**Kick-off: six-axis MIG/MAG welding robot arm on its own pedestal**

Our customers weld frames and brackets in small cells and can't find enough welders. We will build them a robot arm that carries its own torch, wire feeder and wire spool. Volume is 600 a year.

What it must do:
- Payload 6 kg, centred up to 100 mm in front of the tool flange. Reach 1,451 mm from the waist axis to the wrist centre. Repeatability ±0.1 mm.
- Speeds of 200°/s at the waist, 140 at the shoulder, 200 at the elbow, 360 at forearm roll and wrist bend, and 600 at the flange.
- The waist swings at least 140° each way. The wrist bends 120° each way with the torch on.
- If the control fails at full speed, waist, shoulder and elbow must still be stopped mechanically.

What it must fit:
- Tool flange to ISO 9409-1-40-4-M6.
- A 6 kg four-roll feeder, an ISO 544 S200 spool (5 kg of wire) and an air-cooled 350 A torch. The torch cable may be 1.5 m long at most, or the wire feeds badly.
- Floor plate within 500 mm square. Shoulder axis 800 to 1,000 mm above the floor, to suit the positioners. Complete mass below 300 kg.
- The control cabinet supplies three-phase 200 V for 3.5 kW of motors in all.

Surroundings: spatter, grinding dust and two-shift running. Protection to IP65. Welding current must find no path through the robot. A torch that strikes something must stop the robot. Whatever needs fresh grease must get it from outside.

We machine, cut gears, work sheet metal, weld, paint and assemble in house. Around us are foundries, forges, moulders, extruders, rubber and plastics firms, electronics assemblers and the usual drive and cable suppliers.

The designer's answer:

**Reach and the weight it costs**

The reach has to be split between three lengths. I set the shoulder 100 mm ahead of the waist axis, make the lower arm 650 mm, and put the wrist centre 700 mm out and 40 mm up from the elbow. Stretched out, that gives 100 + 650 + √(700² + 40²) = 1,451 mm. The shoulder is 400 mm above the foot, and a 500 mm pedestal lifts it to 900 mm.

The worst rest pose is the arm held level. My mass estimate asks about 500 N m of the shoulder and 140 N m of the elbow, to be confirmed by weighing. At the wrist, 6 kg at 200 mm from the bend axis is 12 N m.

The feeder comes first, because the torch cable decides its place. On the turret it would lie too far back: from the shoulder axis to the rear of the torch is 1,351 + 134 = 1,485 mm in a straight line, with no slack left in 1.5 m. On the elbow a 1,200 mm cable does. That costs 6 × 9.81 × 0.73 = 43 N m at the shoulder, and the elbow can fold only 45° backward before the feeder's tray nears the lower arm. The spool stays lower, on the side of the lower arm 340 mm above the shoulder, so the elbow motor never lifts it.

The elbow motor could sit at the shoulder and work through a rod. Motor and reducer weigh 6 kg, so that saves 38 N m, but it puts a crank and a rod where arm and harness must pass. I leave the motor in the elbow.

**Six drives within 3.5 kW**

I take 1,000, 1,300 and 600 W for the main axes and 200 W for each wrist axis, 3,500 W in all. Each is a 200 V servo with a brake and an absolute encoder. Rated torque is power over 314 rad/s, times ratio and efficiency:

- Waist: 3.18 × 121 × 0.8 = 308 N m; the reducer is rated at 400.
- Shoulder: 4.14 × 159 × 0.85 = 559 N m; reducer 560.
- Elbow: 1.91 × 119 × 0.85 = 193 N m; reducer 245.
- Roll: 0.64 × 80 × 0.6 = 31 N m; reducer 39.
- Bend and flange: 19 and 18 N m; reducers 21.

Starting takes twice these figures for a moment. The main joints get cycloidal reducers, which carry the links on their own bearings. The wrist gets sealed strain-wave units, which are lighter.

A waist motor on its axis would block the harness. So it hangs 65 mm off centre in the base and drives a hollow 32.5:1 reducer through a 22:82 gear pair. A tube through the middle keeps the wires off the gears. The pair costs some play: each gear's teeth are thinned by 0.07 mm, and 0.14 / 51.25 / 32.5 × 1,451 gives 0.12 mm at the wrist centre. That is over half the repeatability band.

**Holding the arm from both sides**

An arm bolted to one side of the turret would leave every sideways moment to the reducer's bearings. I place the hub between two cheeks, with the reducer in one side and an 80 × 100 mm ball bearing on a hollow sleeve in the other. When the waist starts with the arm out, at most 616 N m crosses this joint. Over about 85 mm that is 7 kN on the sleeve, whose eight M5 screws hold about 12 kN by friction. The bearing stops 0.5 mm short of its shoulder, so only the reducer locates the arm sideways. The elbow is built the same way.

The lower arm is a hollow A356 sand casting, 112 × 126 mm with 7 mm walls. The shoulder's full starting torque, 1,118 N m on a section modulus of about 106,000 mm³, makes 11 MPa in the plain box. Even tripled at a notch, that stays below the 60 MPa or so that A356-T6 stands in fatigue, so stiffness and foundry practice set the wall. At 600 a year a sand core makes the hollow in one piece; a die casting would have to be split. Housings, forearm, fork and covers are also A356. Turret, cheeks and motor cup are iron, low down where weight does no harm.

An M8 carrier screw pulls with about 33 kN. Its bare head would press on the aluminium with 480 MPa and sink in. A hardened 23 mm washer brings that down to 94 MPa; the alloy yields at about 165. Two 10 mm pins share the torque with the eight screws.

**A wrist that lets its wires through**

Bend and flange motors could sit at the elbow and drive through nested shafts, but those would fill the roll axis. I put both in the fork, where 2.1 kg at about 0.53 m costs the elbow 11 N m. The roll reducer is then hollow, and the harness passes through it. Belts run down both prongs. The flange drive turns a cross shaft on the bend axis, then a mitre pair ahead of its 50:1 reducer, so the mitres see only motor torque and their play is divided by 50.

The roll unit's bearing allows 258 N m of tilt. I estimate 235 when the elbow alone starts at its peak. That is close, and several joints starting together may exceed it. Their tilt is to be worked out before release, and then tested; above 258 N m the controller must limit such starts, or the unit must grow.

**Wires, grease and dirt**

Two sockets on the base take the cabinet's motor and signal cables. Inside, the harness is clipped on both sides of each joint that it crosses. At the waist 460 mm of it lies along the axis, so 160° becomes 350° per metre. Looms part at plug pairs behind the lower arm's hatch and the elbow's back cover. Covers lie on gaskets, and V-rings shut the gaps before the support bearings. Each cycloidal reducer has a grease inlet and outlet on the outside.

A phenolic disc parts the torch from the flange, and glass-epoxy bushes and washers part the feeder from its tray. The spool, live through its wire, sits in a plastic case on a plastic hub. A shock sensor behind the torch opens the stop circuit.

**Blows at the ends of travel**

With the arm out I estimate 59 kg m² about the waist: 360 J at 200°/s. A small rubber buffer can't take it, so a dog on the turret meets a soft 24 mm steel pin at 170°, and the pin bends and is renewed. The base around it is ductile iron, because a grey iron socket could crack. Shoulder and elbow have polyurethane buffers, which take only slower runs.

**Putting it together**

The pedestal is welded from plate and 315 mm square tube. The waist drive is built on the bench and lowered into the base. Turret and cheeks follow, then the arm with its reducer, the elbow between its ears, forearm, fork and wrist. Belts are tensioned by sliding the motors in slots. The wrist's harness goes on with the fork; the main looms, covers and welding gear come last. The waist motor comes out downward, through the pedestal's door. With its support sleeve drawn, the elbow motor comes out by four screws.

**Check against the brief**

- Payload: met at rated torque by the mass estimate, but with only a tenth to spare at the shoulder, so the finished arm is to be weighed. Reach: met, 1,451 mm.
- Repeatability: to be tested; waist gear play is the main risk. The reducers' lost motion is still to be added to it, and if the arm misses ±0.1 mm, the gear pair must be cut with less play, or reducers with less lost motion fitted, whichever is at fault.
- Speeds: met for one joint at a time, at 5,000 rpm or less, the motors' limit. While the wrist bends at full speed, the flange motor has to turn 60 rpm more, which leaves the flange 593°/s. Torque falls off above 3,000 rpm, so weld cycles are to be tested.
- Waist swing: met, 160°, if the hose pack's boom follows it. Wrist bend with torch: missed on one side. With the torch inside the bend its cable kinks on the fork past 70°; elsewhere 135° is free. Zones in the controller, in force for jogging too, hold the wrist to these angles. A question to the buyer, to be answered before release: is it enough if the flange first turns half round, so that the torch lies outside the bend?
- Mechanical stops at full speed: waist not yet shown, and to be tested. By calculation the pin takes the energy once the motors are cut off, but its 15 to 17 kN at 158 mm puts up to 2.7 kN m across the shoulder, where the sleeve's screws will slip: over 85 mm it is 32 kN, and they hold 12. The slip ends within half a millimetre, when the screws bear on their holes. In shear the eight hold 8 × 14.2 mm² × 0.6 × 1,200 MPa = 82 kN, or 41 if only half of them bear, so the arm is still stopped; afterwards the sleeve must be loosened and centred again by its bearing. What that ball bearing, the reducer's bearings and the elbow stand in such a stop is to be worked out before release. Shoulder and elbow missed: I estimate 32 J for the shoulder's buffers, a run at about 50°/s. Faster runs rely on limits and brakes. Before release both joints need crushable or hydraulic stops for full speed, at the shoulder for 32 × (140 / 50)² = 250 J and the work of the falling arm; the elbow's energy is to be worked out, and some travel may be lost. The model doesn't have these stops yet: it still shows only the polyurethane buffers at both joints.
- Torch cable: met, 1,200 mm. It twists and bends sharply at the wrist's extremes and is a wearing part.
- Flange, feeder, spool and torch: met, with four M6 threads on a 40 mm circle, a 6 kg feeder, a 200 × 55 mm spool and a 350 A torch. The hose pack also needs a swing boom in the cell.
- Floor plate 450 mm, shoulder 900 mm, motors 3.5 kW: met. Mass: 260 kg by estimate, to be weighed.
- IP65: to be tested. Insulation: provided, resistance to be tested.
- Collision stop: contact provided, to be tested with the cabinet. Outside greasing: met, by plugs at the three cycloidal reducers and at the mitres; the strain-wave units are sealed.
- Spatter and two-shift running: not shown. The life of reducers, bearings, belts and moving cables is to be worked out for the weld cycle, and hoses and seals are to be tried under spatter.

design.py (build123d, millimetres) builds the pieces and their assembly, and ends with product, the parts list, where each made piece names the folder of its shop programs. Its other words: bodies: what moves as one, the first standing still; joins: how the copies of a body hold; joints: a tree, each at 0 in the pose drawn; couples: gears, screws, belts and cables; cables: drawn only; order: each copy with the way it comes from, and how far; show: about six seconds of the product at work; stands: false if it is held, hung or bolted down; mounted: what a wall, door or bench holds; yearly: how many are made in a year; spec: the ratings, loads, sizes and flows of such a product; drives: what moves each axis; tools: tool points with their payload; harnesses: wires and cables with their ends, holds and runs, cut to length. Part 1 of 5:

FILE: design.py
"""Six-axis MIG/MAG welding arm (6 kg, 1,451 mm) on its pedestal, with spool, wire feeder and torch.

Each link's pieces are drawn round that link's joint, with the arm upright and the forearm level.
"Near" is the -y side and "far" the +y side.
"""
import math
from functools import cache
from typing import NamedTuple

from build123d import *

# ---------------------------------------------------------------- axes
PEDESTAL_H = 500
SHOULDER_X, SHOULDER_Z = 100, 400
ARM_L = 650
FOREARM_L, FOREARM_RISE = 700, 40
FLANGE_X = 100
SHOULDER, ELBOW, WRIST = (SHOULDER_X, SHOULDER_Z), (0, ARM_L), (FOREARM_L, 0)
POSE = {"J1": 17, "J2": -5, "J3": -125.5, "J4": -6, "J5": -31, "J6": 52}  # from the arm stretched straight up
# The elbow's front bumper ends the robot's own travel both ways, at J3 = -155.5 and 120.5. The rear one is fitted with the wire feeder, which can't pass the lower arm.
RANGE = {"J1": (-160, 160), "J2": (-105, 140), "J3": (-155, 45), "J4": (-270, 270), "J5": (-145, 145), "J6": (-360, 360)}
SHOULDER_STOP, ELBOW_STOPS = 141, (-155.5, 45.5)  # where the buffers are met

# ---------------------------------------------------------------- shop practice
DRAFT, POCKET_DRAFT = 1.2, 2
LEAD_IN = 0.5
SLIP, WIDE_SLIP = 0.03, 0.14  # clearance of small and large registers, taken off the spigot
PRESS = 0.02  # of a bearing's outer ring in its seat; small and thin-section bearings take half, the middle of M7
FLOAT = 0.5  # a support bearing is drawn into its seat, by about 0.5 kN, to so far from the shoulder: only the reducer locates a link along its axis
PAD_STOCK = 2  # on cored pads and lugs, which are faced through their windows
SEAL_LEAD_IN = (0.9, 2.5)  # the 20 degree cone that an O-ring enters by: flare, length
ZERO_D, MARK_W = 5, 1.6  # J1 to J3 are zeroed with a gauge pin, J4 to J6 by witness marks
COVER_WALL = 4
GASKET_T, GASKET_GAP = 1, 0.8  # free, and squeezed under a cover
CORD, CORD_GAP = 1.5, 1.2  # face O-rings, free and squeezed

# ---------------------------------------------------------------- pedestal and base
PEDESTAL_X = -22  # set back, to carry the connector box
PLATE_T, TOP, SOLE = 19.05, (335, 8), (450, 20)  # width, corner
COLUMN_W, COLUMN_WALL, COLUMN_R = 315, 8, 16
TOP_T = 18  # faced after welding
SERVICE_D, DOOR_X, DOOR_WAY, DOOR_LAP = 226, PEDESTAL_X + COLUMN_W / 2, (-90, 90, -330, -105, 12), 20  # the waist motor and the harness are reached from below
BAR_X, BAR_Z, BAR_W = -9, -215, 40  # the bar behind the door that anchors the harness on the waist axis
FOOT_W, FOOT_T, FOOT_R = 268, 20, 28
BARREL_R, BASE_H, BASE_WALL = 131, 190, 8
BOX_X, BOX_W, BOX_H = -185, 158, 155
DISC_R, CASE_TOP, TURRET_Z = 150, 210, (212, 244)
TURRET_LOBE = (0, 140, -122, 128, 22)  # under the cheeks: x, x, y, y, corner
STOP_RIB, STOP_R, STOP_D, STOP_Z, STOP_SLEEVE = (100, 184, -30, 30, 16), 158, 24, (95, 140, 208), (32, 30)  # waist stop; z: its pin's foot, the rib's top, the pin's top
STOP_WAY_D, STOP_WAY_ANGLE = 36, 115  # a scallop in the turret's rim, through which the stop pin and its sleeve are renewed

# ---------------------------------------------------------------- shoulder
CHEEK_R, CHEEK_FOOT = 94, (-46, 132)
NEAR_CHEEK, FAR_CHEEK = (-64, -116), (94, 122)  # inner face, outer face
LID_T = 7
DRUM_Y, DRUM_R, DRUM_LID = -182, (81, 59), (50, 2)
HOOD = (-94, 73, -61, 91, 12)  # flange of the cover between the cheeks
HOOD_SIDE = [(-82, 240), (-72, 270, 10), (2, 289, 30), (46, 289, 14), (56, 240)]

# ---------------------------------------------------------------- lower arm
HUB_R, HUB_Y = 95, (-62, 92)
BEAM = [(10, 89, -58, 88), (45, 84, -58, 88), (80, 74, -57, 86), (115, 64, -56, 80), (150, 58, -56, 73), (185, 56, -56, 70),
        *[(z, 56, -56, 70) for z in range(220, 466, 35)]]  # z, half depth, near side, far side
BEAM_R, ARM_WALL = 14, 7
RIB = [(20, 88, 24), (60, 86, 24), (100, 77, 23), (140, 70, 22), (180, 68, 22), *[(z, 68, 22) for z in range(220, 341, 40)], (380, 70, 22), (420, 76, 22), (456, 83, 22)]  # z, crest, half width
RIB_Y = 7
EAR_R, EAR_HALF, HEAD_Z, SKIRT_Z = 82, 67, 430, 474
NEAR_EAR, FAR_EAR = (-55, -110), (65, 104)
CROTCH = [(-100, 452), (-56, 454, 10), (-12, 478, 20), (36, 478, 14), (64, 428), (100, 428)]
DOME_Y, DOME_R = -132, (46, 30)
CAP_Y, CAP_SPIGOT = 139, 143

# ---------------------------------------------------------------- elbow, forearm and wrist
ELBOW_R, ELBOW_Y, ELBOW_WALL = 77, (-53, 63), 7
ELBOW_BACK, ELBOW_FRONT, ELBOW_TOP, ELBOW_BELLY = -80, 134, 135, -25
NOSE_PLATE, NOSE_X, NOSE_R = 155, 163, 59
BACK_Z, BACK_T, BACK_LEAN, BACK_RIB, BACK_PANEL = 22, 12, 11, 19, 5  # the back cover's lower edge, its depth at the top and its lean; the ribs' width, and how far the panel lies under them
SADDLE_X, SADDLE_TOP, SADDLE_WALL = -57, 159, 9
PEAK_X, PEAK_Z, PEAK_EYE = (-69, -60), (204, 256), (22, 200)  # its faces; its shoulders and apex; its hole's diameter and height
TUBE = [(0, 165), (62, 165), (66, 172, 8), (65, 392, 22), (60, 413), (0, 413)]  # radius, x
TUBE_PAD = (200, 378, 19, 69)  # x, x, half height, half width
FORK = [(413.5, 62, 62, 57), (422, 63, 62, 55), (432, 64, 61, 46), (444, 64, 59, 31), (456, 64, 57, 16), (468, 64, 56, 7)]  # x, half width, half height, corner
FORK_Y, FORK_TIP, FORK_NOSE_R = 62, 754, 49
FORK_COVER_Y = 75
WRIST_R, WRIST_Y, WRIST_RING = 38, 33, (48, 60, 40.5)


# ---------------------------------------------------------------- bought drive units
class Servo(NamedTuple):
    """Short robot servo with brake and encoder, on the usual 60, 80 or 100 square flange. Flange, stack and brake end so far behind the mounting face."""
    side: float
    corners: float
    bolt_circle: float
    pilot: float
    flange: float
    stack: float
    brake: float
    shaft_d: float
    shaft_l: float
    watts: int
    grams: int


class Cycloid(NamedTuple):
    """Two-stage cycloidal reducer with its own main bearings. Lengths run from the input face."""
    body: float
    flange: float
    seat: float
    flange_end: float
    case_end: float
    carrier: float
    length: float
    bore: float
    ratio: float
    torque: int
    grams: int


WAIST_SERVO = Servo(80, 105, 90, 70, 10, 72, 100, 14, 22, 1000, 2900)
SHOULDER_SERVO = Servo(100, 135, 115, 95, 12, 82, 112, 19, 30, 1300, 4600)
ELBOW_SERVO = Servo(80, 105, 90, 70, 9, 56, 76, 14, 22, 600, 2100)
WRIST_SERVO = Servo(60, 80, 70, 50, 6.5, 50, 72, 8, 19, 200, 1050)
PILOT_H, ENCODER_L, SOCKET_X, SOCKET_Y = 3, 20, 16, 8.5
WAIST_GEAR = Cycloid(164, 196, 39, 56, 57, 124, 64, 50, 32.5, 400, 8300)
SHOULDER_GEAR = Cycloid(134, 165, 20, 42, 56, 112, 65, 31, 159, 560, 6800)
ELBOW_GEAR = Cycloid(110, 133, 17, 35, 49, 90, 58, 25, 119, 245, 3900)
WAVE_RATIO = 50
WAVE_COVER, WAVE_FLANGE, WAVE_BODY, WAVE_OUTPUT = (48, 6), (79, 13), (63, 31), (46, 35)  # size 17: diameter, end
HOLLOW_BODY, HOLLOW_FLANGE, HOLLOW_OUTPUT, HOLLOW_INPUT = (90, -27.5), (115, 9), (76, 21), (42, -33.5)  # size 25: diameter, end
HOLLOW_BORE, HOLLOW_CIRCLES, LINER_WAY = 29, (102, 57, 35.5), 21  # screw circles: flange, output, input
SHOULDER_BEARING, ELBOW_BEARING, WRIST_BEARING, CROSS_BEARING, BEVEL_BEARING = (80, 100, 10), (90, 115, 13), (50, 65, 7), (8, 19, 6), (8, 24, 8)
CARRIER_PILOT, CARRIER_WASHER = (100, 5), (8.4, 23, 4)  # the shoulder reducer's pilot; DIN 6340 washers, which bring 33 kN on a carrier screw down to 94 MPa
SEAL = (35, 52, 7)
V_RINGS = {"Shoulder": (85, 6, 9), "Elbow": (95, 6, 9), "Wrist": (50, 5, 7)}  # they shut the gaps before the support bearings: shaft, height, fitted width
BELT_PITCH, BELT_W, PULLEY_L, PULLEY_GAP = 3, 9, 12.7, 7  # HTD 3M
PULLEY_TEETH, ROLL_TEETH = 30, 48
ROLL_BELT, BEND_BELT, TWIST_BELT = (75, 53.3), (124, 141), (168, 207)  # teeth, centre distance
MITRE_TEETH, MITRE_L = 20, 21  # module 1
MITRE_SHIM = (8, 11, 0.5)  # a pack behind each mitre, peeled to give 0.05 to 0.1 of backlash
MITRE_SEAT = MITRE_L + MITRE_SHIM[2]
BEVEL_SPRING, SPRING_GAP = (19, 23.8, 0.3), 1.6  # 3.6 high when free: 67 N in its gap, against 40 N of thrust from the mitres at peak torque
SHAFT_R, SHAFT_KEY, KEY_R, KEYWAY_R = 4, (3, 8), (2.2, 5.2), 5.4  # the wrist's shafts, and the keys that servo makers fit to this size: width and length, floor and top, the hub's keyway

# ---------------------------------------------------------------- stations of the drives
SHEET_T, TAPPED_T, BRACKET_T, HEAVY_T = 3.04, 4.76, 6.35, 9.53
DECK, DECK_WELL, CUP_R, CASE_SPIGOT = (134, 150), (32, 146), 112, 232
WAIST_CARRIER_SEAL, CARRIER_SEAL = 66, 40  # bores of the O-rings on the reducers' output faces
WAIST_Z = 165  # input faces of the three cycloidal reducers
SHOULDER_Y, ELBOW_GEAR_Y = -30, 69
MODULE, PINION_TEETH, WHEEL_TEETH = 1.25, 22, 82
BACKLASH = 0.07  # off each gear: the centres may close by 0.19, of which spigots and hardening take 0.12
WAIST_MOTOR = (MODULE * (PINION_TEETH + WHEEL_TEETH) / 2, 0)
WHEEL_Z, WHEEL_BORE = (151, 161), 44
PINION_HUB, PINION_FACE, KEY_W = (23, 4), (16, 28), 5  # from the motor's face
ROLL_POST_L = 25
SHOULDER_MOTOR_Y, ELBOW_MOTOR_Y, ROLL_MOTOR_X, WRIST_MOTOR_Y = -44, 60, ELBOW_FRONT - ROLL_POST_L - SHEET_T, 50
ROLL_AXIS = (0, FOREARM_RISE)
ROLL_MOTOR = (0, FOREARM_RISE + ROLL_BELT[1])
BEND_MOTOR, TWIST_MOTOR = (FOREARM_L - BEND_BELT[1], 0), (FOREARM_L - TWIST_BELT[1], 0)
HUB_ROOM, HUB_WEB, HUB_WASHER_Y = 86, (31, 49), 47
HUB_WAY, ELBOW_WAY = 94, 108  # through the shoulders of the support bearings: the carrier's washers pass one, the elbow motor the other
HUB_SLEEVE_Y, ELBOW_SLEEVE_Y, SLEEVE_GRIP = FAR_CHEEK[0] + 13, NEAR_EAR[0] - 14, 4  # where the sleeves' flanges lie
HUB_SLEEVE_CIRCLE, ELBOW_SLEEVE_CIRCLE = 114, 125
TUBE_WALL, TUBE_WEB, FORK_X, FORK_SPIGOT = 6, (182, 194), 410, 108
TUBE_HOLE_D, TUBE_SEAT_D, FORK_HOLE_D, FORK_SEAT_D = 40, 67, 7, 10.6  # the screws' seats in tube and fork, and the holes through which they are back-faced
SLOT_X, SLOT_Y, PRONG_Y, POCKET_Y = 601, 42.5, 35, 49
BEND_UNIT_Y, TWIST_UNIT_X = 56, WRIST_RING[1] - WAVE_COVER[1]
TRUNNION_Y, TRUNNION_COLLAR, WRIST_BORE = (MITRE_SEAT, 55), 47, 33
CABLE_WAY, CABLE_WAY_D = (11, 265), 26  # it passes a plug beside the bundle
HATCH, HATCH_Y, HATCH_T = (-44, 44, 200, 380, 12), 73, 1.52
BOARD_W, BOARD_H, BOARD_Z, BOARD_GAP = 104, 50, 46, 10
CELL_AT, CELL_Z, CELL_SIZE = (-145, 23), 61, (26, 50)  # the backup cell stands on the connector box's far wall
BUFFER, BUMPER, BUMPER_DOWN = (25, 15), (30, 18, 25), (91, 80)  # shoulder: diameter, height; elbow: tyre, core, length, and where they meet the far ear


# ---------------------------------------------------------------- fittings and welding gear
class Shell(NamedTuple):
    """A MIL-C-26482 socket: its spot on the connector plate, its barrel, its square flange and the square of its screws."""
    spot: tuple
    d: float
    flange: float
    holes: float

    @property
    def corners(self):
        return grid(*[(-self.holes / 2, self.holes / 2)] * 2)


class Wing(NamedTuple):
    """An angle beside the lower arm. Along y lie its shelf's root, the end of the ledge under it and its wing's outside."""
    root: float
    ledge: float
    outside: float
    x: tuple
    top: float
    hole: tuple
    thick: float
    bend: float

    @property
    def way(self):
        return 1 if self.outside > 0 else -1

    def plan(self, end):
        """Its corners seen from above, out to a place along y."""
        sides = [[(narrow, self.root), (narrow, self.way * SHELF_FLARE), (wide, self.outside - self.way * (self.thick + self.bend + 4)), (wide, end)] for narrow, wide in zip(SHELF_X, self.x)]
        return sides[0] + sides[1][::-1]


MOTOR_SHELL, SIGNAL_SHELL = SOCKETS = Shell((38, 100), 35, 39.7, 31.75), Shell((-23, 100), 31.8, 36.5, 29.36)  # shells 22 and 20: neither plug fits the other's socket
SOCKET_BACK, PLUG_BEND, PLUG_RING = 16, 34, 3.5  # the plugs' rings stand 20 apart
GREASE_WAY, PORT_SEAL = 4, 5  # drilled ways, and the bore of the O-rings where they cross a joint
WAIST_PORT_Z, WAIST_PORT_ANGLES, GREASE_PIPE = 157, (15, 115), (12, 28)  # the pipes reach from the gear case through the base's wall
SHOULDER_PORT_ANGLE, SHOULDER_PORT_Y, ELBOW_PORT_ANGLE, ELBOW_PORT_Y, ELBOW_PORT_R, HUB_PORT_Y = 36, -70, 195, 53, 52, 41
HOSE_CLAMP, HOSE_CLAMP_AT, HOSE_CLAMP_TURN = (32, 71, 58, 30, 52), (-105, 310), 50  # DIN 3015-1 group 5: bore, length, height, width, screws
DOG_ANGLE, DOG_W, DOG_Z, DOG_R, DOG_FLAT = -96, 22, (186, 266), (136, 170), 148
INDEX_PLATE = (-116, -84, -96, -70, 3)
SHELF_Z, SHELF_X, SHELF_FLARE, WING_HOLE_D = 140, (-36, 64), 130, 22  # the shelves are as broad as the cheeks allow at J2's stops, and widen past them
LEDGE_SIDE = [(-32, 143), (-32, 138), (0, 117), (24, 122), (54, 136), (54, 143), (0, 144.2)]  # the cast ledges under them, with the stock on their seats
NEAR_WING = Wing(-58, -84, -170, (-82, 104), 224, (9, 200), BRACKET_T, 10)
FAR_WING = Wing(77, 102, 206, (-62, 106), 234, (20, 211), HEAVY_T, 15)
SPOOL_ARM_Y = FAR_WING.outside
SPOOL, SPOOL_CASE, SPOOL_ARM_T = (-70, 340), (288, 112), HEAVY_T
WIRE_SPOOL, SPOOL_PIN, SPOOL_Z = (200, 55, 50.5), 44.5, (5.5, 105.5)  # ISO 544 S200: diameter, width, bore, and its drive hole; the hub's faces
WIRE_EXIT, WIRE_NIPPLE, WIRE_CLIP = (70, 95), (98, 135), 172  # the wire leaves the spool at this angle and radius; nipple and clip lie along it
SPOOL_ARM = [(-52, 160, 8), (105, 160, 8), (105, 214, 20), (-196, 516, 8), (-218, 494, 8), (-150, 320, 40), (-52, 226, 20)]
TRAY_X, TRAY_Y, TRAY_SIDE = (SADDLE_X + 1, 156), 68, 192
FEEDER_X, FEEDER_Z, FEEDER_MOUNTS = (-54, 228), (170, 380), [(-33, 181), (130, 181)]
FEEDER_OUTLET, FEEDER_INLET, FEEDER_CONTROL = (-25, 280), (25, 290), (-42, 338)  # on its front and back
CONTROL_L, PLUG_NUT, PLUG_BOOT = 14, 40, (80, 35, -45)  # the torch cable's boot is drawn bent as it sits: radius, angle, and its turn about the wire
INLET_X, GUIDE_X = -90, -80  # where hose pack and wire conduit meet the feeder
INLET_TILT = (10, 20)  # the hose pack's gland is angled, so the hose runs down along the lower arm when the feeder tips back
INLET = Pos(INLET_X, *FEEDER_INLET) * Rot(0, 0, INLET_TILT[1]) * Rot(0, INLET_TILT[0] - 90, 0)
SENSOR_D, SENSOR_END, HOLDER_T, TORCH, TORCH_D = 70, 164, 24, (0, 108), 30
NECK_X, NECK_BEND, NECK_R = (232, 322), 35, 110
TORCH_PIN = (0, TORCH[1] - 21)  # keys the bent torch in its holder
INSULATOR, BUSH, FEEDER_GAP = (63, 8), (8, 6, 12, 1.5), 3  # they part the welding gear from the robot: disc; the bushes' shank and collar; washers
SENSOR_X, FEEDER_Y = FLANGE_X + INSULATOR[1], TRAY_Y - SHEET_T - FEEDER_GAP
DOOR_Y, FEEDER_GRIP = -FEEDER_Y - 7, (40, 130, 328)


# ---------------------------------------------------------------- screws and bored seats
def ring(d, count, start=0, centre=(0, 0)):
    """Spots evenly spaced on a circle."""
    turns = [math.radians(start + 360 * k / count) for k in range(count)]
    return [(centre[0] + d / 2 * math.cos(t), centre[1] + d / 2 * math.sin(t)) for t in turns]


def grid(us, vs, centre=(0, 0)):
    return [(centre[0] + u, centre[1] + v) for u in us for v in vs]


class Screws(NamedTuple):
    """ISO 4762 screws along an axis: where their heads bear, where the thread starts, how deep the heads are sunk, how far a gasket lifts the cover."""
    link: str
    d: int
    length: int
    axis: str
    head: float
    joint: float
    spots: list
    sunk: float = 0
    gasket: float = 0

    @property
    def way(self):
        return 1 if self.head > self.joint else -1

    @property
    def thread(self):
        return self.length - abs(self.head - self.joint) + 2 * PITCH[self.d]


class Studs(NamedTuple):
    """Posts, plugs and eyes that are screwed into a face, which looks the given way along an axis."""
    link: str
    d: int
    length: int
    axis: str
    joint: float
    way: int
    spots: list

    @property
    def thread(self):
        return self.length + 2 * PITCH[self.d]


class Seat(NamedTuple):
    """Round seats along an axis, from mouth to floor."""
    d: float
    axis: str
    mouth: float
    floor: float
    spots: list = [(0, 0)]
    lead_in: float = LEAD_IN

    @property
    def way(self):
        return 1 if self.mouth > self.floor else -1


class Mark(NamedTuple):
    """A witness line, milled along an axis from top to floor."""
    axis: str
    top: float
    floor: float
    start: tuple
    end: tuple


PITCH = {3: 0.5, 4: 0.7, 5: 0.8, 6: 1, 8: 1.25, 10: 1.5, 12: 1.75, 14: 1.5, 16: 2}
TAP_DRILL = {3: 2.5, 4: 3.3, 5: 4.2, 6: 5, 8: 6.8, 10: 8.5, 12: 10.2, 14: 12.5, 16: 14}
CLEARANCE = {3: 3.4, 4: 4.5, 5: 5.5, 6: 6.6, 8: 9, 10: 11, 16: 18}
HEAD = {3: (5.5, 2.5), 4: (7, 3), 5: (8.5, 4), 6: (10, 5), 8: (13, 6), 10: (16, 8), 12: (18, 10), 16: (24, 14)}  # diameter, key
COUNTERSINK = {6: 13.4, 8: 17.9}
POST_FLATS, PLUG_HEAD = {3: 5.5, 5: 8}, {6: 10, 8: 13, 12: 17, 14: 20}
COUNTERBORE = {3: 6.2, 4: 7.6, 5: 9.5, 6: 11, 8: 14.5, 10: 17.5, 12: 20, 16: 28}

TURRET_FACE = WAIST_Z + WAIST_GEAR.length
HUB_FACE = SHOULDER_Y + SHOULDER_GEAR.length
CAP_FACE = ELBOW_GEAR_Y + ELBOW_GEAR.length
TUBE_FACE = NOSE_X + HOLLOW_OUTPUT[1]
WRIST_FACE = BEND_UNIT_Y - WAVE_OUTPUT[1]
FLANGE_FACE = TWIST_UNIT_X + WAVE_OUTPUT[1]
CHEEK_RIM = [*ring(173, 6, 30, SHOULDER)[:3], (-5, 353), (-24.5, 290), (149, 300), (95, 268)]
CHEEK_LINES = (-103, 108)
PLATE_TABS = grid((-12, 12), (-37, 37))
ROLL_POSTS = [(-37, 93), (37, 93), (38, 5), (-38, 5)]
FORK_RIM = [(453, 0), (526, 45.5), (526, -45.5), (630, 43.5), (630, -43.5), (746, 0)]
BOARD_HOLES = grid((-47, 47), (-20, 20))
CUP_CIRCLE = 151
TRUNK_D, CLIP_D, WRIST_D, BRANCH_D, CONDUIT_D = 13, 10, 8, 6, 8  # what the padded P-clips hold
CLIP_WALL, CLIP_REACH, TRUNK_REACH, CLIP_T = 2.3, 12.5, 15, 1.6
WAIST_POST = (-30, -47)
EARTH_X, RING_T, TOOTHED_T = -130, 0.8, 0.5  # the base's earth boss, a ring terminal, and the toothed washer under it
ARM_LUG_Y, ARM_LUG_Z, ELBOW_LUG_X, ELBOW_LUG_Z, LUG_W = 42, (230, 350), -42, 80, 16  # cast bridges for clips and earth screws, behind the hatch and the back cover
ANCHOR_X, ANCHOR_Z, ANCHOR_W = 380, (-31, -15), 26  # the angle behind the fork that carries the wrist harness's clip
POST_L = {"Board post": BOARD_GAP, "Waist post": 100, "Clip post": 15, "Roll standoff": ROLL_POST_L}
CONDUIT_POST_L = 25
BUMPERS = [tuple(Vector(side * (EAR_HALF + BUMPER[0] / 2), -down).rotate(Axis.Z, -90 - angle))[:2] for side, down, angle in zip((1, -1), BUMPER_DOWN, ELBOW_STOPS)]


def along_wire(length, aside=0):
    """A spot on the spool arm, so far along the wire from where it leaves the spool."""
    return tuple(Vector(*SPOOL) + Vector(WIRE_EXIT[1] + aside, length).rotate(Axis.Z, WIRE_EXIT[0]))[:2]


def earth_screws(link, axis, face, way, spots):
    """Each presses one ring terminal and a toothed washer on a machined face that is left bare, and is set without threadlocker"""
    return Screws(link, 4, 10, axis, face + way * (TOOTHED_T + RING_T), face, spots)


# Screws are class 12.9, set with threadlocker, which also seals them in through holes; the nose and the base lie on flange sealant. Neither is drawn
SCREWS = {
    "Base bolt": Screws("base", 16, 35, "z", FOOT_T - 2, 0, grid((-108, 108), (-108, 108)), 2),
    "Door screw": Screws("base", 5, 12, "x", DOOR_X + SHEET_T, DOOR_X, [*grid((-100, 100), (-325, -217, -110)), (0, -340), (0, -95)], gasket=GASKET_GAP),
    "Cell case screw": Screws("cell", 4, 12, "y", 4, 0, grid((-22, 22), (80,), (CELL_AT[0], 0))),
    "Gear case screw": Screws("base", 6, 25, "z", CASE_TOP - 7, BASE_H, ring(243, 12, 15), 7),
    "Waist case screw": Screws("base", 8, 25, "z", 212.5, WAIST_Z + WAIST_GEAR.seat, ring(180, 8), 8.5),
    "Waist motor screw": Screws("base", 6, 18, "z", DECK[0] - WAIST_SERVO.flange, DECK[0], ring(WAIST_SERVO.bolt_circle, 4, 45, WAIST_MOTOR)),
    "Waist wheel screw": Screws("base", 4, 16, "z", WHEEL_Z[0], WHEEL_Z[1], ring(54, 6)),
    "Waist pinion screw": Screws("base", 4, 12, "z", DECK[0] + 25.5, DECK[0] + WAIST_SERVO.shaft_l, [WAIST_MOTOR], 2.5),
    "Connector plate screw": Screws("base", 5, 12, "x", BOX_X - SHEET_T, BOX_X + GASKET_GAP, grid((-68, 68), (11, 78, 145))),
    "Socket screw": Screws("base", 3, 8, "x", BOX_X - SHEET_T, BOX_X + GASKET_GAP, [(s.spot[0] + u, s.spot[1] + v) for s in SOCKETS for u, v in s.corners]),
    "Board screw": Screws("base", 3, 6, "x", BOX_X + BOARD_GAP + 1.6, BOX_X + BOARD_GAP, [(u, BOARD_Z + v) for u, v in BOARD_HOLES]),
    "Waist carrier screw": Screws("turret", 8, 20, "z", TURRET_Z[1] - 8, TURRET_FACE, ring(84, 8, 22.5), 8),
    "Cheek screw": Screws("turret", 10, 25, "z", TURRET_Z[1] - 9, TURRET_Z[1], grid((-20, 44, 78, 112), CHEEK_LINES), 23),
    "Stop dog screw": Screws("dog", 10, 40, "x", DOG_R[1] - 11, DOG_R[0], [(0, 228)], 11),
    "Index plate screw": Screws("turret", 4, 8, "z", TURRET_Z[1] + HATCH_T, TURRET_Z[1], [(-109, -77), (-91, -89)]),
    "Turret cover screw": Screws("turret", 5, 12, "z", TURRET_Z[1] + 4, TURRET_Z[1], grid((-87, 66), (-48, 15, 78)), 1, GASKET_GAP),
    "Cup screw": Screws("turret", 6, 20, "y", NEAR_CHEEK[0] - 10, NEAR_CHEEK[0], ring(CUP_CIRCLE, 10, 18, SHOULDER)),
    "Shoulder case screw": Screws("turret", 6, 35, "y", SHOULDER_Y + SHOULDER_GEAR.flange_end, SHOULDER_Y + SHOULDER_GEAR.seat, ring(150, 12, 0, SHOULDER)),
    "Shoulder motor screw": Screws("turret", 6, 18, "y", SHOULDER_MOTOR_Y - SHOULDER_SERVO.flange, SHOULDER_MOTOR_Y, ring(SHOULDER_SERVO.bolt_circle, 4, 45, SHOULDER)),
    "Shoulder pinion screw": Screws("turret", 4, 30, "y", SHOULDER_MOTOR_Y + 52, SHOULDER_MOTOR_Y + SHOULDER_SERVO.shaft_l, [SHOULDER]),
    "Drum cover screw": Screws("turret", 5, 12, "y", NEAR_CHEEK[1] - 4, NEAR_CHEEK[1], CHEEK_RIM, 9, GASKET_GAP),
    "Cable cover screw": Screws("turret", 5, 12, "y", FAR_CHEEK[1] + 4, FAR_CHEEK[1], CHEEK_RIM, 3, GASKET_GAP),
    "Shoulder carrier screw": Screws("arm", 8, 30, "y", HUB_WASHER_Y + CARRIER_WASHER[2], HUB_FACE, ring(64, 8, 22.5)),
    "Shoulder sleeve screw": Screws("turret", 5, 16, "y", HUB_SLEEVE_Y + SLEEVE_GRIP, HUB_SLEEVE_Y, ring(HUB_SLEEVE_CIRCLE, 8, 22.5, SHOULDER), 5),
    "Hatch screw": Screws("arm", 4, 8, "y", HATCH_Y + HATCH_T, HATCH_Y, grid((-36, 36), (212, 290, 368)), gasket=GASKET_GAP),
    "Ear cover screw": Screws("arm", 5, 12, "y", NEAR_EAR[1] - 3, NEAR_EAR[1], [*grid((-57, 57), (488, 580)), *ring(146, 6, 30, ELBOW)[:3]], 4, GASKET_GAP),
    "Elbow cap screw": Screws("arm", 5, 16, "y", FAR_EAR[1] + 6, FAR_EAR[1], ring(153, 10, 0, ELBOW)),
    "Elbow carrier screw": Screws("arm", 8, 30, "y", CAP_Y + CARRIER_WASHER[2], CAP_FACE, ring(60, 6, 0, ELBOW)),
    "Spool arm screw": Screws("arm", 6, 18, "y", SPOOL_ARM_Y - HEAVY_T, SPOOL_ARM_Y, grid((-20, 84), (176, 206))),
    "Conduit post screw": Screws("arm", 5, 18, "y", SPOOL_ARM_Y, SPOOL_ARM_Y + SPOOL_ARM_T, [along_wire(WIRE_CLIP, CLIP_REACH)]),
    "Spool hub screw": Screws("arm", 8, 25, "y", SPOOL_ARM_Y, SPOOL_ARM_Y + SPOOL_ARM_T, ring(32, 3, 0, SPOOL)),
    "Spool lid screw": Screws("arm", 8, 20, "y", SPOOL_ARM_Y + SPOOL_ARM_T + SPOOL_CASE[1], SPOOL_ARM_Y + SPOOL_ARM_T + SPOOL_CASE[1] - 3, [SPOOL]),
    "Hose clamp screw": Screws("arm", 6, 60, "y", SPOOL_ARM_Y - HOSE_CLAMP[2] + 7, SPOOL_ARM_Y, ring(HOSE_CLAMP[4], 2, -HOSE_CLAMP_TURN, HOSE_CLAMP_AT), 7),
    "Elbow sleeve screw": Screws("arm", 4, 16, "y", ELBOW_SLEEVE_Y - SLEEVE_GRIP, ELBOW_SLEEVE_Y, ring(ELBOW_SLEEVE_CIRCLE, 8, 22.5, ELBOW), 4),
    "Elbow case screw": Screws("elbow", 5, 55, "y", ELBOW_GEAR_Y + ELBOW_GEAR.flange_end, ELBOW_MOTOR_Y, ring(122, 12)),
    "Elbow motor screw": Screws("elbow", 6, 16, "y", ELBOW_MOTOR_Y - ELBOW_SERVO.flange, ELBOW_MOTOR_Y, ring(ELBOW_SERVO.bolt_circle, 4, 45)),
    "Elbow pinion screw": Screws("elbow", 4, 30, "y", ELBOW_MOTOR_Y + 44, ELBOW_MOTOR_Y + ELBOW_SERVO.shaft_l, [(0, 0)]),
    "Nose screw": Screws("elbow", 6, 25, "x", NOSE_PLATE - 7, ELBOW_FRONT, grid((-42, 52), (-14, 124)), 7),
    "Bumper screw": Screws("elbow", 12, 45, "y", ELBOW_Y[1] + BUMPER[2], ELBOW_Y[1], BUMPERS),
    "Back cover screw": Screws("elbow", 4, 12, "x", ELBOW_BACK - 5, ELBOW_BACK, grid((-43, 53), (48, 125)), 25, GASKET_GAP),
    "Roll unit screw": Screws("elbow", 4, 18, "x", NOSE_X + HOLLOW_FLANGE[1], NOSE_X, ring(HOLLOW_CIRCLES[0], 12, 0, ROLL_AXIS)),
    "Roll pulley screw": Screws("elbow", 3, 20, "x", ROLL_MOTOR_X + PULLEY_GAP + 1, NOSE_X + HOLLOW_INPUT[1], ring(HOLLOW_CIRCLES[2], 3, 0, ROLL_AXIS), 1),
    "Roll plate screw": Screws("elbow", 5, 10, "x", ROLL_MOTOR_X, ROLL_MOTOR_X + SHEET_T, ROLL_POSTS),
    "Roll motor screw": Screws("elbow", 4, 14, "x", ROLL_MOTOR_X - WRIST_SERVO.flange, ROLL_MOTOR_X + SHEET_T, ring(WRIST_SERVO.bolt_circle, 4, 45, ROLL_MOTOR)),
    "Liner screw": Screws("elbow", 3, 6, "x", ROLL_MOTOR_X - 3, ROLL_MOTOR_X, ring(32, 2, 90, ROLL_AXIS)),
    "Tray screw": Screws("elbow", 6, 40, "z", SADDLE_TOP + SHEET_T, ELBOW_TOP, grid((-40, 90), (-40, 50))),
    "Feeder screw": Screws("elbow", 6, 20, "y", -TRAY_Y - BUSH[3], -FEEDER_Y, FEEDER_MOUNTS),
    "Far feeder screw": Screws("elbow", 6, 20, "y", TRAY_Y + BUSH[3], FEEDER_Y, FEEDER_MOUNTS),
    "Tube screw": Screws("forearm", 4, 18, "x", TUBE_WEB[1], TUBE_FACE, ring(HOLLOW_CIRCLES[1], 12)),
    "Anchor screw": Screws("forearm", 4, 10, "x", FORK_X - SHEET_T, FORK_X, grid((-7, 7), (ANCHOR_Z[0] + 5,))),
    "Fork screw": Screws("forearm", 6, 25, "x", FORK_X + 13, FORK_X, grid((-24, 24), (-36, 36))),
    "Bend unit screw": Screws("forearm", 4, 14, "y", BEND_UNIT_Y - WAVE_COVER[1], BEND_UNIT_Y - WAVE_FLANGE[1], ring(71, 6, 30, WRIST)),
    "Bend motor screw": Screws("forearm", 4, 12, "y", WRIST_MOTOR_Y - WRIST_SERVO.flange, WRIST_MOTOR_Y, ring(WRIST_SERVO.bolt_circle, 4, 45, BEND_MOTOR)),
    "Twist motor screw": Screws("forearm", 4, 12, "y", WRIST_SERVO.flange - WRIST_MOTOR_Y, -WRIST_MOTOR_Y, ring(WRIST_SERVO.bolt_circle, 4, 45, TWIST_MOTOR)),
    "Bend plate screw": Screws("forearm", 4, 12, "y", WRIST_MOTOR_Y + TAPPED_T, WRIST_MOTOR_Y, [(BEND_MOTOR[0] + u, v) for u, v in PLATE_TABS]),
    "Twist plate screw": Screws("forearm", 4, 12, "y", -WRIST_MOTOR_Y - TAPPED_T, -WRIST_MOTOR_Y, [(TWIST_MOTOR[0] + u, v) for u, v in PLATE_TABS]),
    "Bend cover screw": Screws("forearm", 4, 12, "y", FORK_Y + 5, FORK_Y, FORK_RIM, gasket=GASKET_GAP),
    "Twist cover screw": Screws("forearm", 4, 12, "y", -FORK_Y - 5, -FORK_Y, FORK_RIM, gasket=GASKET_GAP),
    "Bend output screw": Screws("wrist", 4, 10, "y", WRIST_FACE - 4, WRIST_FACE, ring(24, 6), 4),
    "Trunnion screw": Screws("wrist", 3, 25, "y", 3 - TRUNNION_Y[1], -WRIST_Y, ring(41, 4, 45), 3),
    "Twist unit screw": Screws("wrist", 4, 14, "x", TWIST_UNIT_X + WAVE_FLANGE[1], WRIST_RING[1], ring(71, 6, 30)),
    "Flange screw": Screws("flange", 3, 12, "x", FLANGE_X - 4, FLANGE_FACE, ring(39, 8, 22.5), 4),
    "Sensor screw": Screws("flange", 6, 25, "x", SENSOR_X + BUSH[1] + 0.5 + BUSH[3], FLANGE_X, ring(40, 4, 45)),  # ISO 9409-1-40-4-M6
    "Holder screw": Screws("flange", 5, 25, "x", SENSOR_END + HOLDER_T - 7, SENSOR_END, ring(44, 4), 7),
    "Torch clamp screw": Screws("flange", 6, 20, "y", -11, 1, [(SENSOR_END + HOLDER_T / 2, TORCH[1] + 28)]),
    "Base earth screw": earth_screws("base", "x", EARTH_X, -1, grid((-51,), (92, 108, 124))),
    "Pedestal earth screw": earth_screws("base", "x", BAR_X, 1, [(-125, BAR_Z)]),
    "Arm earth screw": earth_screws("arm", "y", ARM_LUG_Y, 1, grid((17,), ARM_LUG_Z)),
    "Elbow earth screw": earth_screws("elbow", "x", ELBOW_LUG_X, -1, grid((0.5, 10.5), (ELBOW_LUG_Z,))),
    "Fork earth screw": earth_screws("forearm", "x", FORK_X, -1, [(0, 26)]),
}

# ISO 10642 screws, flush in the shelves
FLUSH_SCREWS = {"Near bracket screw": Screws("arm", 6, 20, "z", SHELF_Z + NEAR_WING.thick, SHELF_Z, grid((-6, 28), (-72,))),
                "Far bracket screw": Screws("arm", 8, 25, "z", SHELF_Z + FAR_WING.thick, SHELF_Z, grid((-6, 28), (90,)))}

STUDS = {
    "Rear lifting eye": Studs("base", 12, 20, "x", PEDESTAL_X - COLUMN_W / 2, -1, grid((-120, 120), (-62,))),
    "Front lifting eye": Studs("base", 12, 20, "x", PEDESTAL_X + COLUMN_W / 2, 1, grid((-120, 120), (-62,))),
    "Air port plug": Studs("base", 12, 7, "y", 2.5 - BOX_W / 2, -1, [(-135, 44), (-135, 80)]),
    "Spare port plug": Studs("base", 8, 8, "x", BOX_X - SHEET_T, -1, grid((38, -6), (129,))),
    "Board post": Studs("base", 3, 3, "x", BOX_X, 1, SCREWS["Board screw"].spots),
    "Waist post": Studs("base", 5, 8, "z", DECK[0], -1, [WAIST_POST]),
    # Each cycloidal reducer is greased from outside: a nipple takes the place of its inlet plug, and the old grease leaves by its grease plug.
    "Waist inlet plug": Studs("waist inlet", 8, 7, "x", CUP_R + GREASE_PIPE[1], 1, [(0, WAIST_PORT_Z)]),
    "Waist grease plug": Studs("waist outlet", 8, 7, "x", CUP_R + GREASE_PIPE[1], 1, [(0, WAIST_PORT_Z)]),
    "Waist vent plug": Studs("turret", 6, 8, "z", TURRET_Z[1], 1, [(-29.5, 0)]),
    "Turret plug": Studs("turret", 8, 7, "y", TURRET_LOBE[2] + 1.5, -1, [(95, 222)]),
    "Rear buffer": Studs("turret", 6, 12, "z", TURRET_Z[1], 1, grid((-134,), (-13, 13), (0, RIB_Y))),
    "Front buffer": Studs("brow", 6, 12, "x", BEAM[4][1] + BUFFER[1], -1, grid((-26, 26), (154,))),  # they meet the beam near its side walls
    "Shoulder inlet plug": Studs("shoulder inlet", 6, 8, "x", CHEEK_R, 1, [(SHOULDER_PORT_Y, 0)]),
    "Shoulder grease plug": Studs("arm", 8, 8, "x", HUB_R, 1, [(HUB_PORT_Y, 0)]),
    "Feeder coupling": Studs("elbow", 14, 9, "x", FEEDER_X[1], 1, [(-46, 240), (-14, 236)]),
    "Feeder socket": Studs("elbow", 14, 9, "x", FEEDER_X[1], 1, [FEEDER_CONTROL]),
    "Feeder knob": Studs("elbow", 6, 14, "y", DOOR_Y, -1, [(198, 272)]),
    "Shelf screw": Studs("arm", 6, 8, "z", SHELF_Z, -1, [(-46, 174)]),
    "Arm plug": Studs("arm", 8, 7, "x", -63, -1, [(-34, 140), (48, 140)]),
    "Elbow grease plug": Studs("arm", 8, 7, "y", CAP_Y, 1, [ELBOW]),
    "Elbow inlet plug": Studs("elbow inlet", 6, 8, "x", ELBOW_R, 1, [(ELBOW_PORT_Y, 0)]),
    "Roll standoff": Studs("elbow", 5, 8, "x", ELBOW_FRONT, -1, ROLL_POSTS),
    "Fork plug": Studs("forearm", 14, 6, "x", SLOT_X - 1.5, 1, SCREWS["Fork screw"].spots),  # M14 x 1.5: the fork screws' heads pass their cores
    "Mitre grease plug": Studs("wrist", 8, 7, "x", 2 - WRIST_R, -1, [(0, 0)]),
}


class Clip(NamedTuple):
    """A P-clip on a face, which looks the given way along an axis: the spot under its bundle, and its turn on the face."""
    piece: str
    link: str
    axis: str
    face: float
    way: int
    spot: tuple
    turn: float = 0


CLIP_SIZES = {"Trunk clip": (TRUNK_D, TRUNK_REACH), "Harness clip": (CLIP_D, CLIP_REACH), "Wrist clip": (WRIST_D, CLIP_REACH), "Branch clip": (BRANCH_D, CLIP_REACH),
              "Conduit clip": (CONDUIT_D, CLIP_REACH)}
CLIPS = {
    "box": Clip("Trunk clip", "base", "z", DECK[0] - POST_L["Waist post"], -1, (WAIST_POST[0], WAIST_POST[1] - TRUNK_REACH), -90),
    "pedestal": Clip("Trunk clip", "base", "x", BAR_X, 1, (-100, BAR_Z)),
    "waist": Clip("Trunk clip", "base", "x", BAR_X, 1, (0, BAR_Z)),
    "turret": Clip("Harness clip", "turret", "z", TURRET_Z[1] + POST_L["Clip post"], 1, (CABLE_WAY[0], 66)),
    "shoulder": Clip("Branch clip", "turret", "z", TURRET_Z[1] + POST_L["Clip post"], 1, (CABLE_WAY[0], -42), 180),
    "cheek": Clip("Harness clip", "turret", "y", FAR_CHEEK[1], 1, (46, 318), 33),
    "arm": Clip("Harness clip", "arm", "y", ARM_LUG_Y, 1, (0, ARM_LUG_Z[0]), 180),
    "beam": Clip("Harness clip", "arm", "y", ARM_LUG_Y, 1, (0, ARM_LUG_Z[1]), 180),
    "ear": Clip("Harness clip", "arm", "y", -84, -1, (12, 528), 180),
    "elbow": Clip("Harness clip", "elbow", "x", ELBOW_LUG_X, -1, (-24, ELBOW_LUG_Z)),
    "roll": Clip("Wrist clip", "elbow", "x", ELBOW_LUG_X, -1, (35, ELBOW_LUG_Z), 180),
    "forearm": Clip("Wrist clip", "forearm", "z", ANCHOR_Z[1], 1, (ANCHOR_X, -5), 90),
    "conduit": Clip("Conduit clip", "arm", "y", SPOOL_ARM_Y + SPOOL_ARM_T + CONDUIT_POST_L, 1, along_wire(WIRE_CLIP), -WIRE_EXIT[0]),
}
STUDS["Clip post"] = Studs("turret", 5, 8, "z", TURRET_Z[1], 1, [(CABLE_WAY[0] + side * CLIP_REACH, CLIPS[name].spot[1]) for name, side in (("turret", 1), ("shoulder", -1))])
FASTENERS = SCREWS | FLUSH_SCREWS | STUDS
CHEEK_PINS = grid((61, 95), CHEEK_LINES)
CUP_PINS = ring(CUP_CIRCLE, 2, 0, SHOULDER)
HUB_PIN_ANGLE, CAP_PIN_ANGLE = 90, 30
HUB_PINS = ring(84, 2, HUB_PIN_ANGLE)  # with the carrier screws' friction they bear the shoulder's peak torque
CAP_PINS, WRIST_PINS = ring(72, 2, CAP_PIN_ANGLE, ELBOW), ring(32, 2, 90)  # and these the elbow's and the wrist's
NOSE_PINS, FORK_PINS = [(-28, -14), (38, -14)], [(44, 0)]
WAIST_ZERO, SHOULDER_ZERO, ELBOW_ZERO = (-100, -83), 88, 76.5  # the gauge pin goes home with J1 and J2 at 0 and the forearm level
MARKS = {"nose": Mark("x", NOSE_PLATE, NOSE_PLATE - 1, (0, FOREARM_RISE + 64), (0, FOREARM_RISE + 74)), "tube": Mark("x", TUBE[0][1], TUBE[0][1] + 1, (0, 56), (0, 65)),
         "fork": Mark("x", FORK_TIP, FORK_TIP - 1, (-40, 0), (-48, 0)), "wrist": Mark("y", -WRIST_RING[2], 0.8 - WRIST_RING[2], (46, 0), (62, 0)),
         "flange": Mark("y", -25, -24.4, (84, 0), (102, 0))}
EARTH_STUD = (-48, 127)


# ================================================================ features
UNIT = {"x": Vector(1, 0, 0), "y": Vector(0, 1, 0), "z": Vector(0, 0, 1)}
CUT = Mode.SUBTRACT


def slope(degrees):
    return math.tan(math.radians(degrees))


def plane(axis, at=0):
    """The sketch plane across an axis. Its coordinates are (y, z), (x, z) or (x, y)."""
    return {"x": Plane.YZ.offset(at), "y": Plane.XZ.offset(-at), "z": Plane.XY.offset(at)}[axis]


def point(axis, at, spot=(0, 0)):
    return plane(axis, at).from_local_coords(spot)


def facing(axis, at, way, spot=(0, 0)):
    """The place of a part that stands on a face and points along an axis."""
    return Plane(point(axis, at, spot), plane(axis).x_dir, UNIT[axis] * way).location


def joined(bends):
    """A face through (point,) corners and (start, middle, end) arcs, with lines between."""
    edges = [Edge.make_three_point_arc(*b) for b in bends if len(b) == 3]
    edges += [Edge.make_line(a[-1], b[0]) for a, b in zip(bends, bends[1:] + bends[:1]) if (a[-1] - b[0]).length > 1e-6]
    face = Face(Wire(edges))
    return face if face.normal_at().Z > 0 else -face


def outline(corners):
    """A polygon of (u, v) corners; a third number rounds that corner."""
    bends = []
    for before, here, after in zip(corners[-1:] + corners[:-1], corners, corners[1:] + corners[:1]):
        p, r = Vector(*here[:2]), sum(here[2:])
        a, b = (Vector(*before[:2]) - p).normalized(), (Vector(*after[:2]) - p).normalized()
        half = math.radians(a.get_angle(b)) / 2
        bends.append((p + a * (r / math.tan(half)), p + (a + b).normalized() * (r / math.sin(half) - r), p + b * (r / math.tan(half))) if r else (p,))
    return joined(bends)


def wrapped(circles, inset=0):
    """The outline of a band laid anticlockwise round (u, v, radius) circles."""
    normals = [math.atan2(b[1] - a[1], b[0] - a[0]) - math.acos((a[2] - b[2]) / math.dist(a[:2], b[:2])) for a, b in zip(circles, circles[1:] + circles[:1])]
    bends = []
    for (u, v, r), start, end in zip(circles, normals[-1:] + normals[:-1], normals):
        sweep_angle = (end - start) % math.tau
        bends.append(tuple(Vector(u + (r - inset) * math.cos(t), v + (r - inset) * math.sin(t)) for t in (start, start + sweep_angle / 2, end)))
    return joined(bends)


def oblong(u0, u1, v0, v1, r=0, inset=0):
    u0, u1, v0, v1 = u0 + inset, u1 - inset, v0 + inset, v1 - inset
    return outline([(u0, v0, r), (u1, v0, r), (u1, v1, r), (u0, v1, r)])


def ridged(half, v0, v1, r):
    """A rounded oblong whose sides v0 and v1 have draft from a parting at u = 0."""
    fall = half * slope(DRAFT)
    return outline([(-half, v0 + fall, r), (0, v0), (half, v0 + fall, r), (half, v1 - fall, r), (0, v1), (-half, v1 - fall, r)])


def disc(r, centre=(0, 0)):
    return Face(Wire.make_circle(r, Plane(centre)))


def edges_at(shape, axis, at):
    return [e for e in shape.edges() if all(abs((e @ t).dot(UNIT[axis]) - at) < 1e-3 for t in (0, 0.4, 1))]

def prism(face, axis, start, end, draft=0, edge=0):
    """A sketch extruded along an axis, narrowing by its draft, with its end's edge rounded."""
    way, face = UNIT[axis] * (end - start), plane(axis, start) * face
    face = face if face.normal_at().dot(way) > 0 else -face
    solid = Solid.extrude_taper(face, way, draft) if draft else Solid.extrude(face, way)
    return solid.fillet(edge, edges_at(solid, axis, end)) if edge else solid


def rod(d, axis, start, end, centre=(0, 0)):
    return prism(disc(d / 2, centre), axis, start, end)


def turned(profile, axis="z", centre=(0, 0)):
    """A profile of (radius, place along the axis) revolved."""
    return facing(axis, 0, 1, centre) * Solid.revolve(Plane.XZ * outline(profile), 360, Axis.Z)


def broken(profile, size=LEAD_IN):
    """An anticlockwise profile with its square outside corners chamfered."""
    out = []
    for before, here, after in zip(profile[-1:] + profile[:-1], profile, profile[1:] + profile[:1]):
        a, b = Vector(*before[:2]) - Vector(*here[:2]), Vector(*after[:2]) - Vector(*here[:2])
        square = len(here) == 2 and here[0] > 0 and abs(a.dot(b)) < 1e-9 and a.cross(b).Z < 0 and min(a.length, b.length) > 2 * size
        out += [(here[0] + size * e.X / e.length, here[1] + size * e.Y / e.length) for e in (a, b)] if square else [here]
    return out


def beyond(axis, at, way):
    """All that lies past a face that is machined flat."""
    return prism(oblong(-1000, 1000, -1000, 1000), axis, at, at + 300 * way)


def blend(piece, solid, radius):
    """Joins a body to a piece with a fillet all round their meeting."""
    before = piece.part
    add(solid)
    fillet([e for e in piece.edges() if all(s.distance_to(e @ t) < 1e-3 for s in (before.solid().shell(), solid.shell()) for t in (0.3, 0.7))], radius)


def cut_all(tool, places, within):
    add([(within.inverse() * place) * tool for place in places], mode=CUT)


def tap(*patterns, within=Location()):
    """Tapped holes, drilled two pitches deeper than their threads. within: where the piece sits on its link."""
    for s in patterns:
        core, deep = TAP_DRILL[s.d] / 2, s.thread + 2 * PITCH[s.d]
        hole = turned([(0, -deep - 0.6 * core), (core, -deep), (core, -s.thread), (s.d / 2, -s.thread), (s.d / 2, 0), (0, 0)])
        cut_all(hole, [facing(s.axis, s.joint, s.way, spot) for spot in s.spots], within)


def clear(*patterns, within=Location()):
    """Clearance holes, counterbored where the heads are sunk."""
    for s in patterns:
        r, wide, grip = CLEARANCE[s.d] / 2, COUNTERBORE[s.d] / 2, abs(s.head - s.joint)
        top = [(wide, 0), (wide, s.sunk + 1), (0, s.sunk + 1)] if s.sunk else [(0, 0)]
        cut_all(turned([(0, -grip), (r, -grip), (r, 0), *top]), [facing(s.axis, s.head, s.way, spot) for spot in s.spots], within)


def countersink(s):
    r, wide, grip = CLEARANCE[s.d] / 2, COUNTERSINK[s.d] / 2, abs(s.head - s.joint)
    cut_all(turned([(0, -grip), (r, -grip), (r, r - wide), (wide, 0), (0, 0)]), [facing(s.axis, s.head, s.way, spot) for spot in s.spots], Location())


def bore(*seats):
    for s in seats:
        r, depth = s.d / 2, abs(s.mouth - s.floor)
        mouth = [(r, -s.lead_in), (r + s.lead_in, 0)] if s.lead_in else [(r, 0)]
        cut_all(turned([(0, -depth), (r, -depth), *mouth, (0, 0)]), [facing(s.axis, s.mouth, s.way, spot) for spot in s.spots], Location())


def drill(*seats):
    """Holes that end in the drill's point."""
    for s in seats:
        r, depth = s.d / 2, abs(s.mouth - s.floor)
        cut_all(turned([(0, -depth - 0.6 * r), (r, -depth), (r, 0), (0, 0)]), [facing(s.axis, s.mouth, s.way, spot) for spot in s.spots], Location())


def scribe(name):
    m = MARKS[name]
    add(prism(wrapped([(*m.start, MARK_W / 2), (*m.end, MARK_W / 2)]), m.axis, m.top, m.floor), mode=CUT)


def seal_mouth(g, face):
    """Two corners of a turned profile: the cone that leads a reducer's O-ring into its bore."""
    return [(g.body / 2 + SEAL_LEAD_IN[0], face + g.seat), (g.body / 2, face + g.seat - SEAL_LEAD_IN[1])]


def sealed_pilot(m, face):
    """The last corners of a turned profile: a motor's pilot, with the recess for its O-ring."""
    r = m.pilot / 2
    return [(r, face + CORD_GAP), (r + 2, face + CORD_GAP), (r + 2, face)]


def holes(*names):
    return [FASTENERS[name] for name in names]


def clip_place(name):
    c = CLIPS[name]
    return facing(c.axis, c.face, c.way, c.spot) * Rot(0, 0, c.turn)


def clip_screw(name):
    c = CLIPS[name]
    spot = plane(c.axis).to_local_coords((clip_place(name) * Pos(CLIP_SIZES[c.piece][1], 0)).position)
    return Screws(c.link, 5, 10, c.axis, c.face + c.way * CLIP_T, c.face, [(spot.X, spot.Y)])


def drilled_on(s, floor, d=GREASE_WAY):
    """The grease way behind a plug's thread."""
    return Seat(d, s.axis, s.joint, floor, s.spots, 0)


def gear_outline(module, teeth):
    """Involute teeth of 20 degrees, one of them on +x."""
    pitch = module * teeth / 2
    base, root, tip = pitch * math.cos(math.radians(20)), pitch - 1.25 * module, pitch + module
    involute = lambda r: math.tan(math.acos(min(base / r, 1))) - math.acos(min(base / r, 1))
    half = lambda r: (math.pi * module / 2 - BACKLASH) / (2 * pitch) + involute(pitch) - involute(r)
    low, bends = max(base, root), []
    for k in range(teeth):
        at = lambda r, side: Vector(r, 0).rotate(Axis.Z, 360 * k / teeth + side * math.degrees(half(r)))
        flanks = [(at(low, -1), at(pitch, -1), at(tip, -1)), (at(tip, 1), at(pitch, 1), at(low, 1))]
        bends += [(at(root, -1),), *flanks, (at(root, 1),)] if root < base else flanks
    return joined(bends)


# ================================================================ outer bodies of the castings
STOP_TURN = Rot(0, 0, DOG_ANGLE + 180)
BROW = Pos(SHOULDER_X, 0, SHOULDER_Z) * Rot(0, SHOULDER_STOP, 0)  # the lower arm's place on its front buffers
WAIST_PORTS = [Rot(0, 0, angle) for angle in WAIST_PORT_ANGLES]  # each port looks along its own x
BACK_SLOPE = Pos(ELBOW_BACK - BACK_T, 0, ELBOW_TOP) * Rot(0, BACK_LEAN, 0)
SHOULDER_PORT, ELBOW_PORT = Pos(SHOULDER_X, 0, SHOULDER_Z) * Rot(0, -SHOULDER_PORT_ANGLE, 0), Rot(0, -ELBOW_PORT_ANGLE, 0)


@cache
def base_outside():
    half = FOOT_W / 2
    with BuildPart() as tower:
        add(prism(disc(BARREL_R), "z", 0, BASE_H, DRAFT))
        add(prism(oblong(BOX_X - 12, 0, -BOX_W / 2, BOX_W / 2), "z", 0, BOX_H, DRAFT, 4))
        fillet([e for e in tower.edges() if e.center().X < 0 and 1 < e.center().Z < BASE_H - 1 and all(math.hypot((e @ t).X, (e @ t).Y) < BARREL_R + 0.1 for t in (0, 1))], 6)
        add(beyond("x", BOX_X + GASKET_GAP, -1), mode=CUT)
        add(STOP_TURN * prism(oblong(*STOP_RIB), "z", 0, STOP_Z[1], DRAFT, 3))
    with BuildPart() as base:
        add(tower.part)
        add(prism(oblong(-half, half, -half, half, FOOT_R), "z", 0, FOOT_T, DRAFT, 2.5))
    return base.part


def turret_plan(inset=0):
    with BuildSketch() as plan:
        Circle(DISC_R - inset)
        add(oblong(*TURRET_LOBE[:4], TURRET_LOBE[4] - inset, inset))
        fillet([v for v in plan.vertices() if 0 < v.X and abs(v.Y) > 1 and abs(math.hypot(v.X, v.Y) - DISC_R + inset) < 0.01], 20 + inset)
        with PolarLocations(STOP_R, 1, STOP_WAY_ANGLE):
            Circle(STOP_WAY_D / 2 + inset, mode=CUT)
        fillet([v for v in plan.vertices() if v.X < 0 < v.Y], 8 - inset)
    return plan.face()


def turret_outside():
    return prism(turret_plan(), "z", *TURRET_Z, DRAFT, 3)


def cheek_outline(inset=0, foot=TURRET_Z[1]):
    """Round the shoulder axis, leaning back to the turret."""
    toe = 20
    rim = wrapped([(CHEEK_FOOT[0] + 8, TURRET_Z[1] - 2 * toe, toe), (CHEEK_FOOT[1] - 42, TURRET_Z[1] - 2 * toe, toe), (*SHOULDER, CHEEK_R)], inset)
    return (rim - oblong(-300, 300, 0, foot)).face()


def cheek_outside(faces):
    with BuildPart() as cheek:
        add(prism(cheek_outline(foot=TURRET_Z[1] - 4), "y", *faces, DRAFT))
        add(beyond("z", TURRET_Z[1], -1), mode=CUT)
    return cheek.part


def drum(inset=0):
    y = NEAR_CHEEK[1] - 1
    return turned([(0, DRUM_Y + inset), (DRUM_R[1] - inset, DRUM_Y + inset, 7 - inset), (DRUM_R[0] - inset, y + inset), (0, y + inset)], "y", SHOULDER)


@cache
def drum_cover_outside():
    y = NEAR_CHEEK[1]
    with BuildPart() as cover:
        add(prism(cheek_outline(1.5, TURRET_Z[1] + 1), "y", y, y - LID_T, POCKET_DRAFT, 2))
        add(prism(cheek_outline(14, TURRET_Z[1] + 14), "y", y - 1, y - LID_T - 6, 12, 4))
        add(drum())
        add(prism(disc(DRUM_LID[0], SHOULDER), "y", DRUM_Y, DRUM_Y - DRUM_LID[1], 10, 1))
    return cover.part


def hump(inset=0):
    side = [(x + (inset if x < 0 else -inset), z - inset, *[r - inset for r in corner]) for x, z, *corner in HOOD_SIDE]
    with BuildPart() as body:
        add(prism(outline(side), "y", -100, 100))
        add(prism(oblong(-200, 200, HOOD[2] + 2, HOOD[3] - 2, inset=inset), "z", 230, 300, 5), mode=Mode.INTERSECT)
        fillet([e for e in body.edges() if abs((e % 0.5).Y) < 0.5 and e.center().Z > 245], 12 - inset)
    return body.part


@cache
def turret_cover_outside():
    with BuildPart() as cover:
        add(prism(oblong(*HOOD), "z", TURRET_Z[1], TURRET_Z[1] + 5, POCKET_DRAFT, 1.5))
        blend(cover, hump() - beyond("z", TURRET_Z[1] + 1, -1), 2)
    return cover.part


def beam(inset=0, rows=BEAM):
    return Solid.make_loft([plane("z", z) * ridged(half - inset, y0 + inset, y1 - inset, BEAM_R - inset).outer_wire() for z, half, y0, y1 in rows])


def keyhole(bottom, inset=0):
    """An ear seen along the elbow axis."""
    with BuildSketch() as ear:
        add(disc(EAR_R - inset, ELBOW))
        add(oblong(inset - EAR_HALF, EAR_HALF - inset, bottom, ARM_L, 8))
        fillet([v for v in ear.vertices() if ARM_L - EAR_R < v.Y < ARM_L - 20], 30)
    return ear.face()


@cache
def arm_head():
    """Both ears, on a skirt that narrows to the beam."""
    with BuildPart() as head:
        add(prism(keyhole(HEAD_Z - 20), "y", NEAR_EAR[1], FAR_EAR[1]))
        skirt = outline([(-62, HEAD_Z, 5), (76, HEAD_Z, 5), (FAR_EAR[1] + 28, 2 * SKIRT_Z - HEAD_Z), (140, 800), (-170, 800), (NEAR_EAR[1] - 48, 2 * SKIRT_Z - HEAD_Z)])
        add(prism(skirt, "x", 0, 100, DRAFT).fuse(prism(skirt, "x", 0, -100, DRAFT)), mode=Mode.INTERSECT)
        fall = 100 * slope(DRAFT)
        gap = outline([(-100, NEAR_EAR[0] - fall), (0, NEAR_EAR[0]), (100, NEAR_EAR[0] - fall), (100, FAR_EAR[0] + fall), (0, FAR_EAR[0]), (-100, FAR_EAR[0] + fall)])
        add(prism(gap, "z", 400, 800) & prism(outline(CROTCH + [(100, 790), (-100, 790)]), "y", -100, 100), mode=CUT)
    return head.part


@cache
def arm_outside():
    rib = Solid.make_loft([plane("z", z) * outline([(-crest, RIB_Y - half, 8), (-45, RIB_Y - half - 9), (-45, RIB_Y + half + 9), (-crest, RIB_Y + half, 8)]).outer_wire() for z, crest, half in RIB])
    with BuildPart() as arm:
        add(beam(rows=BEAM[:-1] + [(440, *BEAM[-1][1:])]))
        add(rib)
        add(turned([(0, HUB_Y[0]), (HUB_R, HUB_Y[0], 2), (HUB_R, HUB_Y[1], 2), (0, HUB_Y[1])], "y"))
        add(arm_head())
    return arm.part


@cache
def ear_cover_outside():
    y = NEAR_EAR[1]
    with BuildPart() as cover:
        add(prism(keyhole(SKIRT_Z + 3, 0.5), "y", y, y - LID_T, POCKET_DRAFT, 4))
        blend(cover, turned([(0, DOME_Y), (DOME_R[1], DOME_Y, 12), (DOME_R[0] + 4, y - 2), (0, y - 2)], "y", ELBOW), 5)
    return cover.part


def elbow_outline(inset=0, back=ELBOW_BACK, front=ELBOW_FRONT):
    with BuildSketch() as side:
        Circle(ELBOW_R - inset)
        add(outline([(back, 24 + inset), (0, 0), (0, ELBOW_BELLY + inset), (front, ELBOW_BELLY + inset), (front, ELBOW_TOP + 3 - 1.25 * inset), (back, ELBOW_TOP + 3 - 1.25 * inset)]))
        fillet([v for v in side.vertices() if back + 10 < v.X < ELBOW_R and abs(v.Y) > 1], 8)
    return side.face()
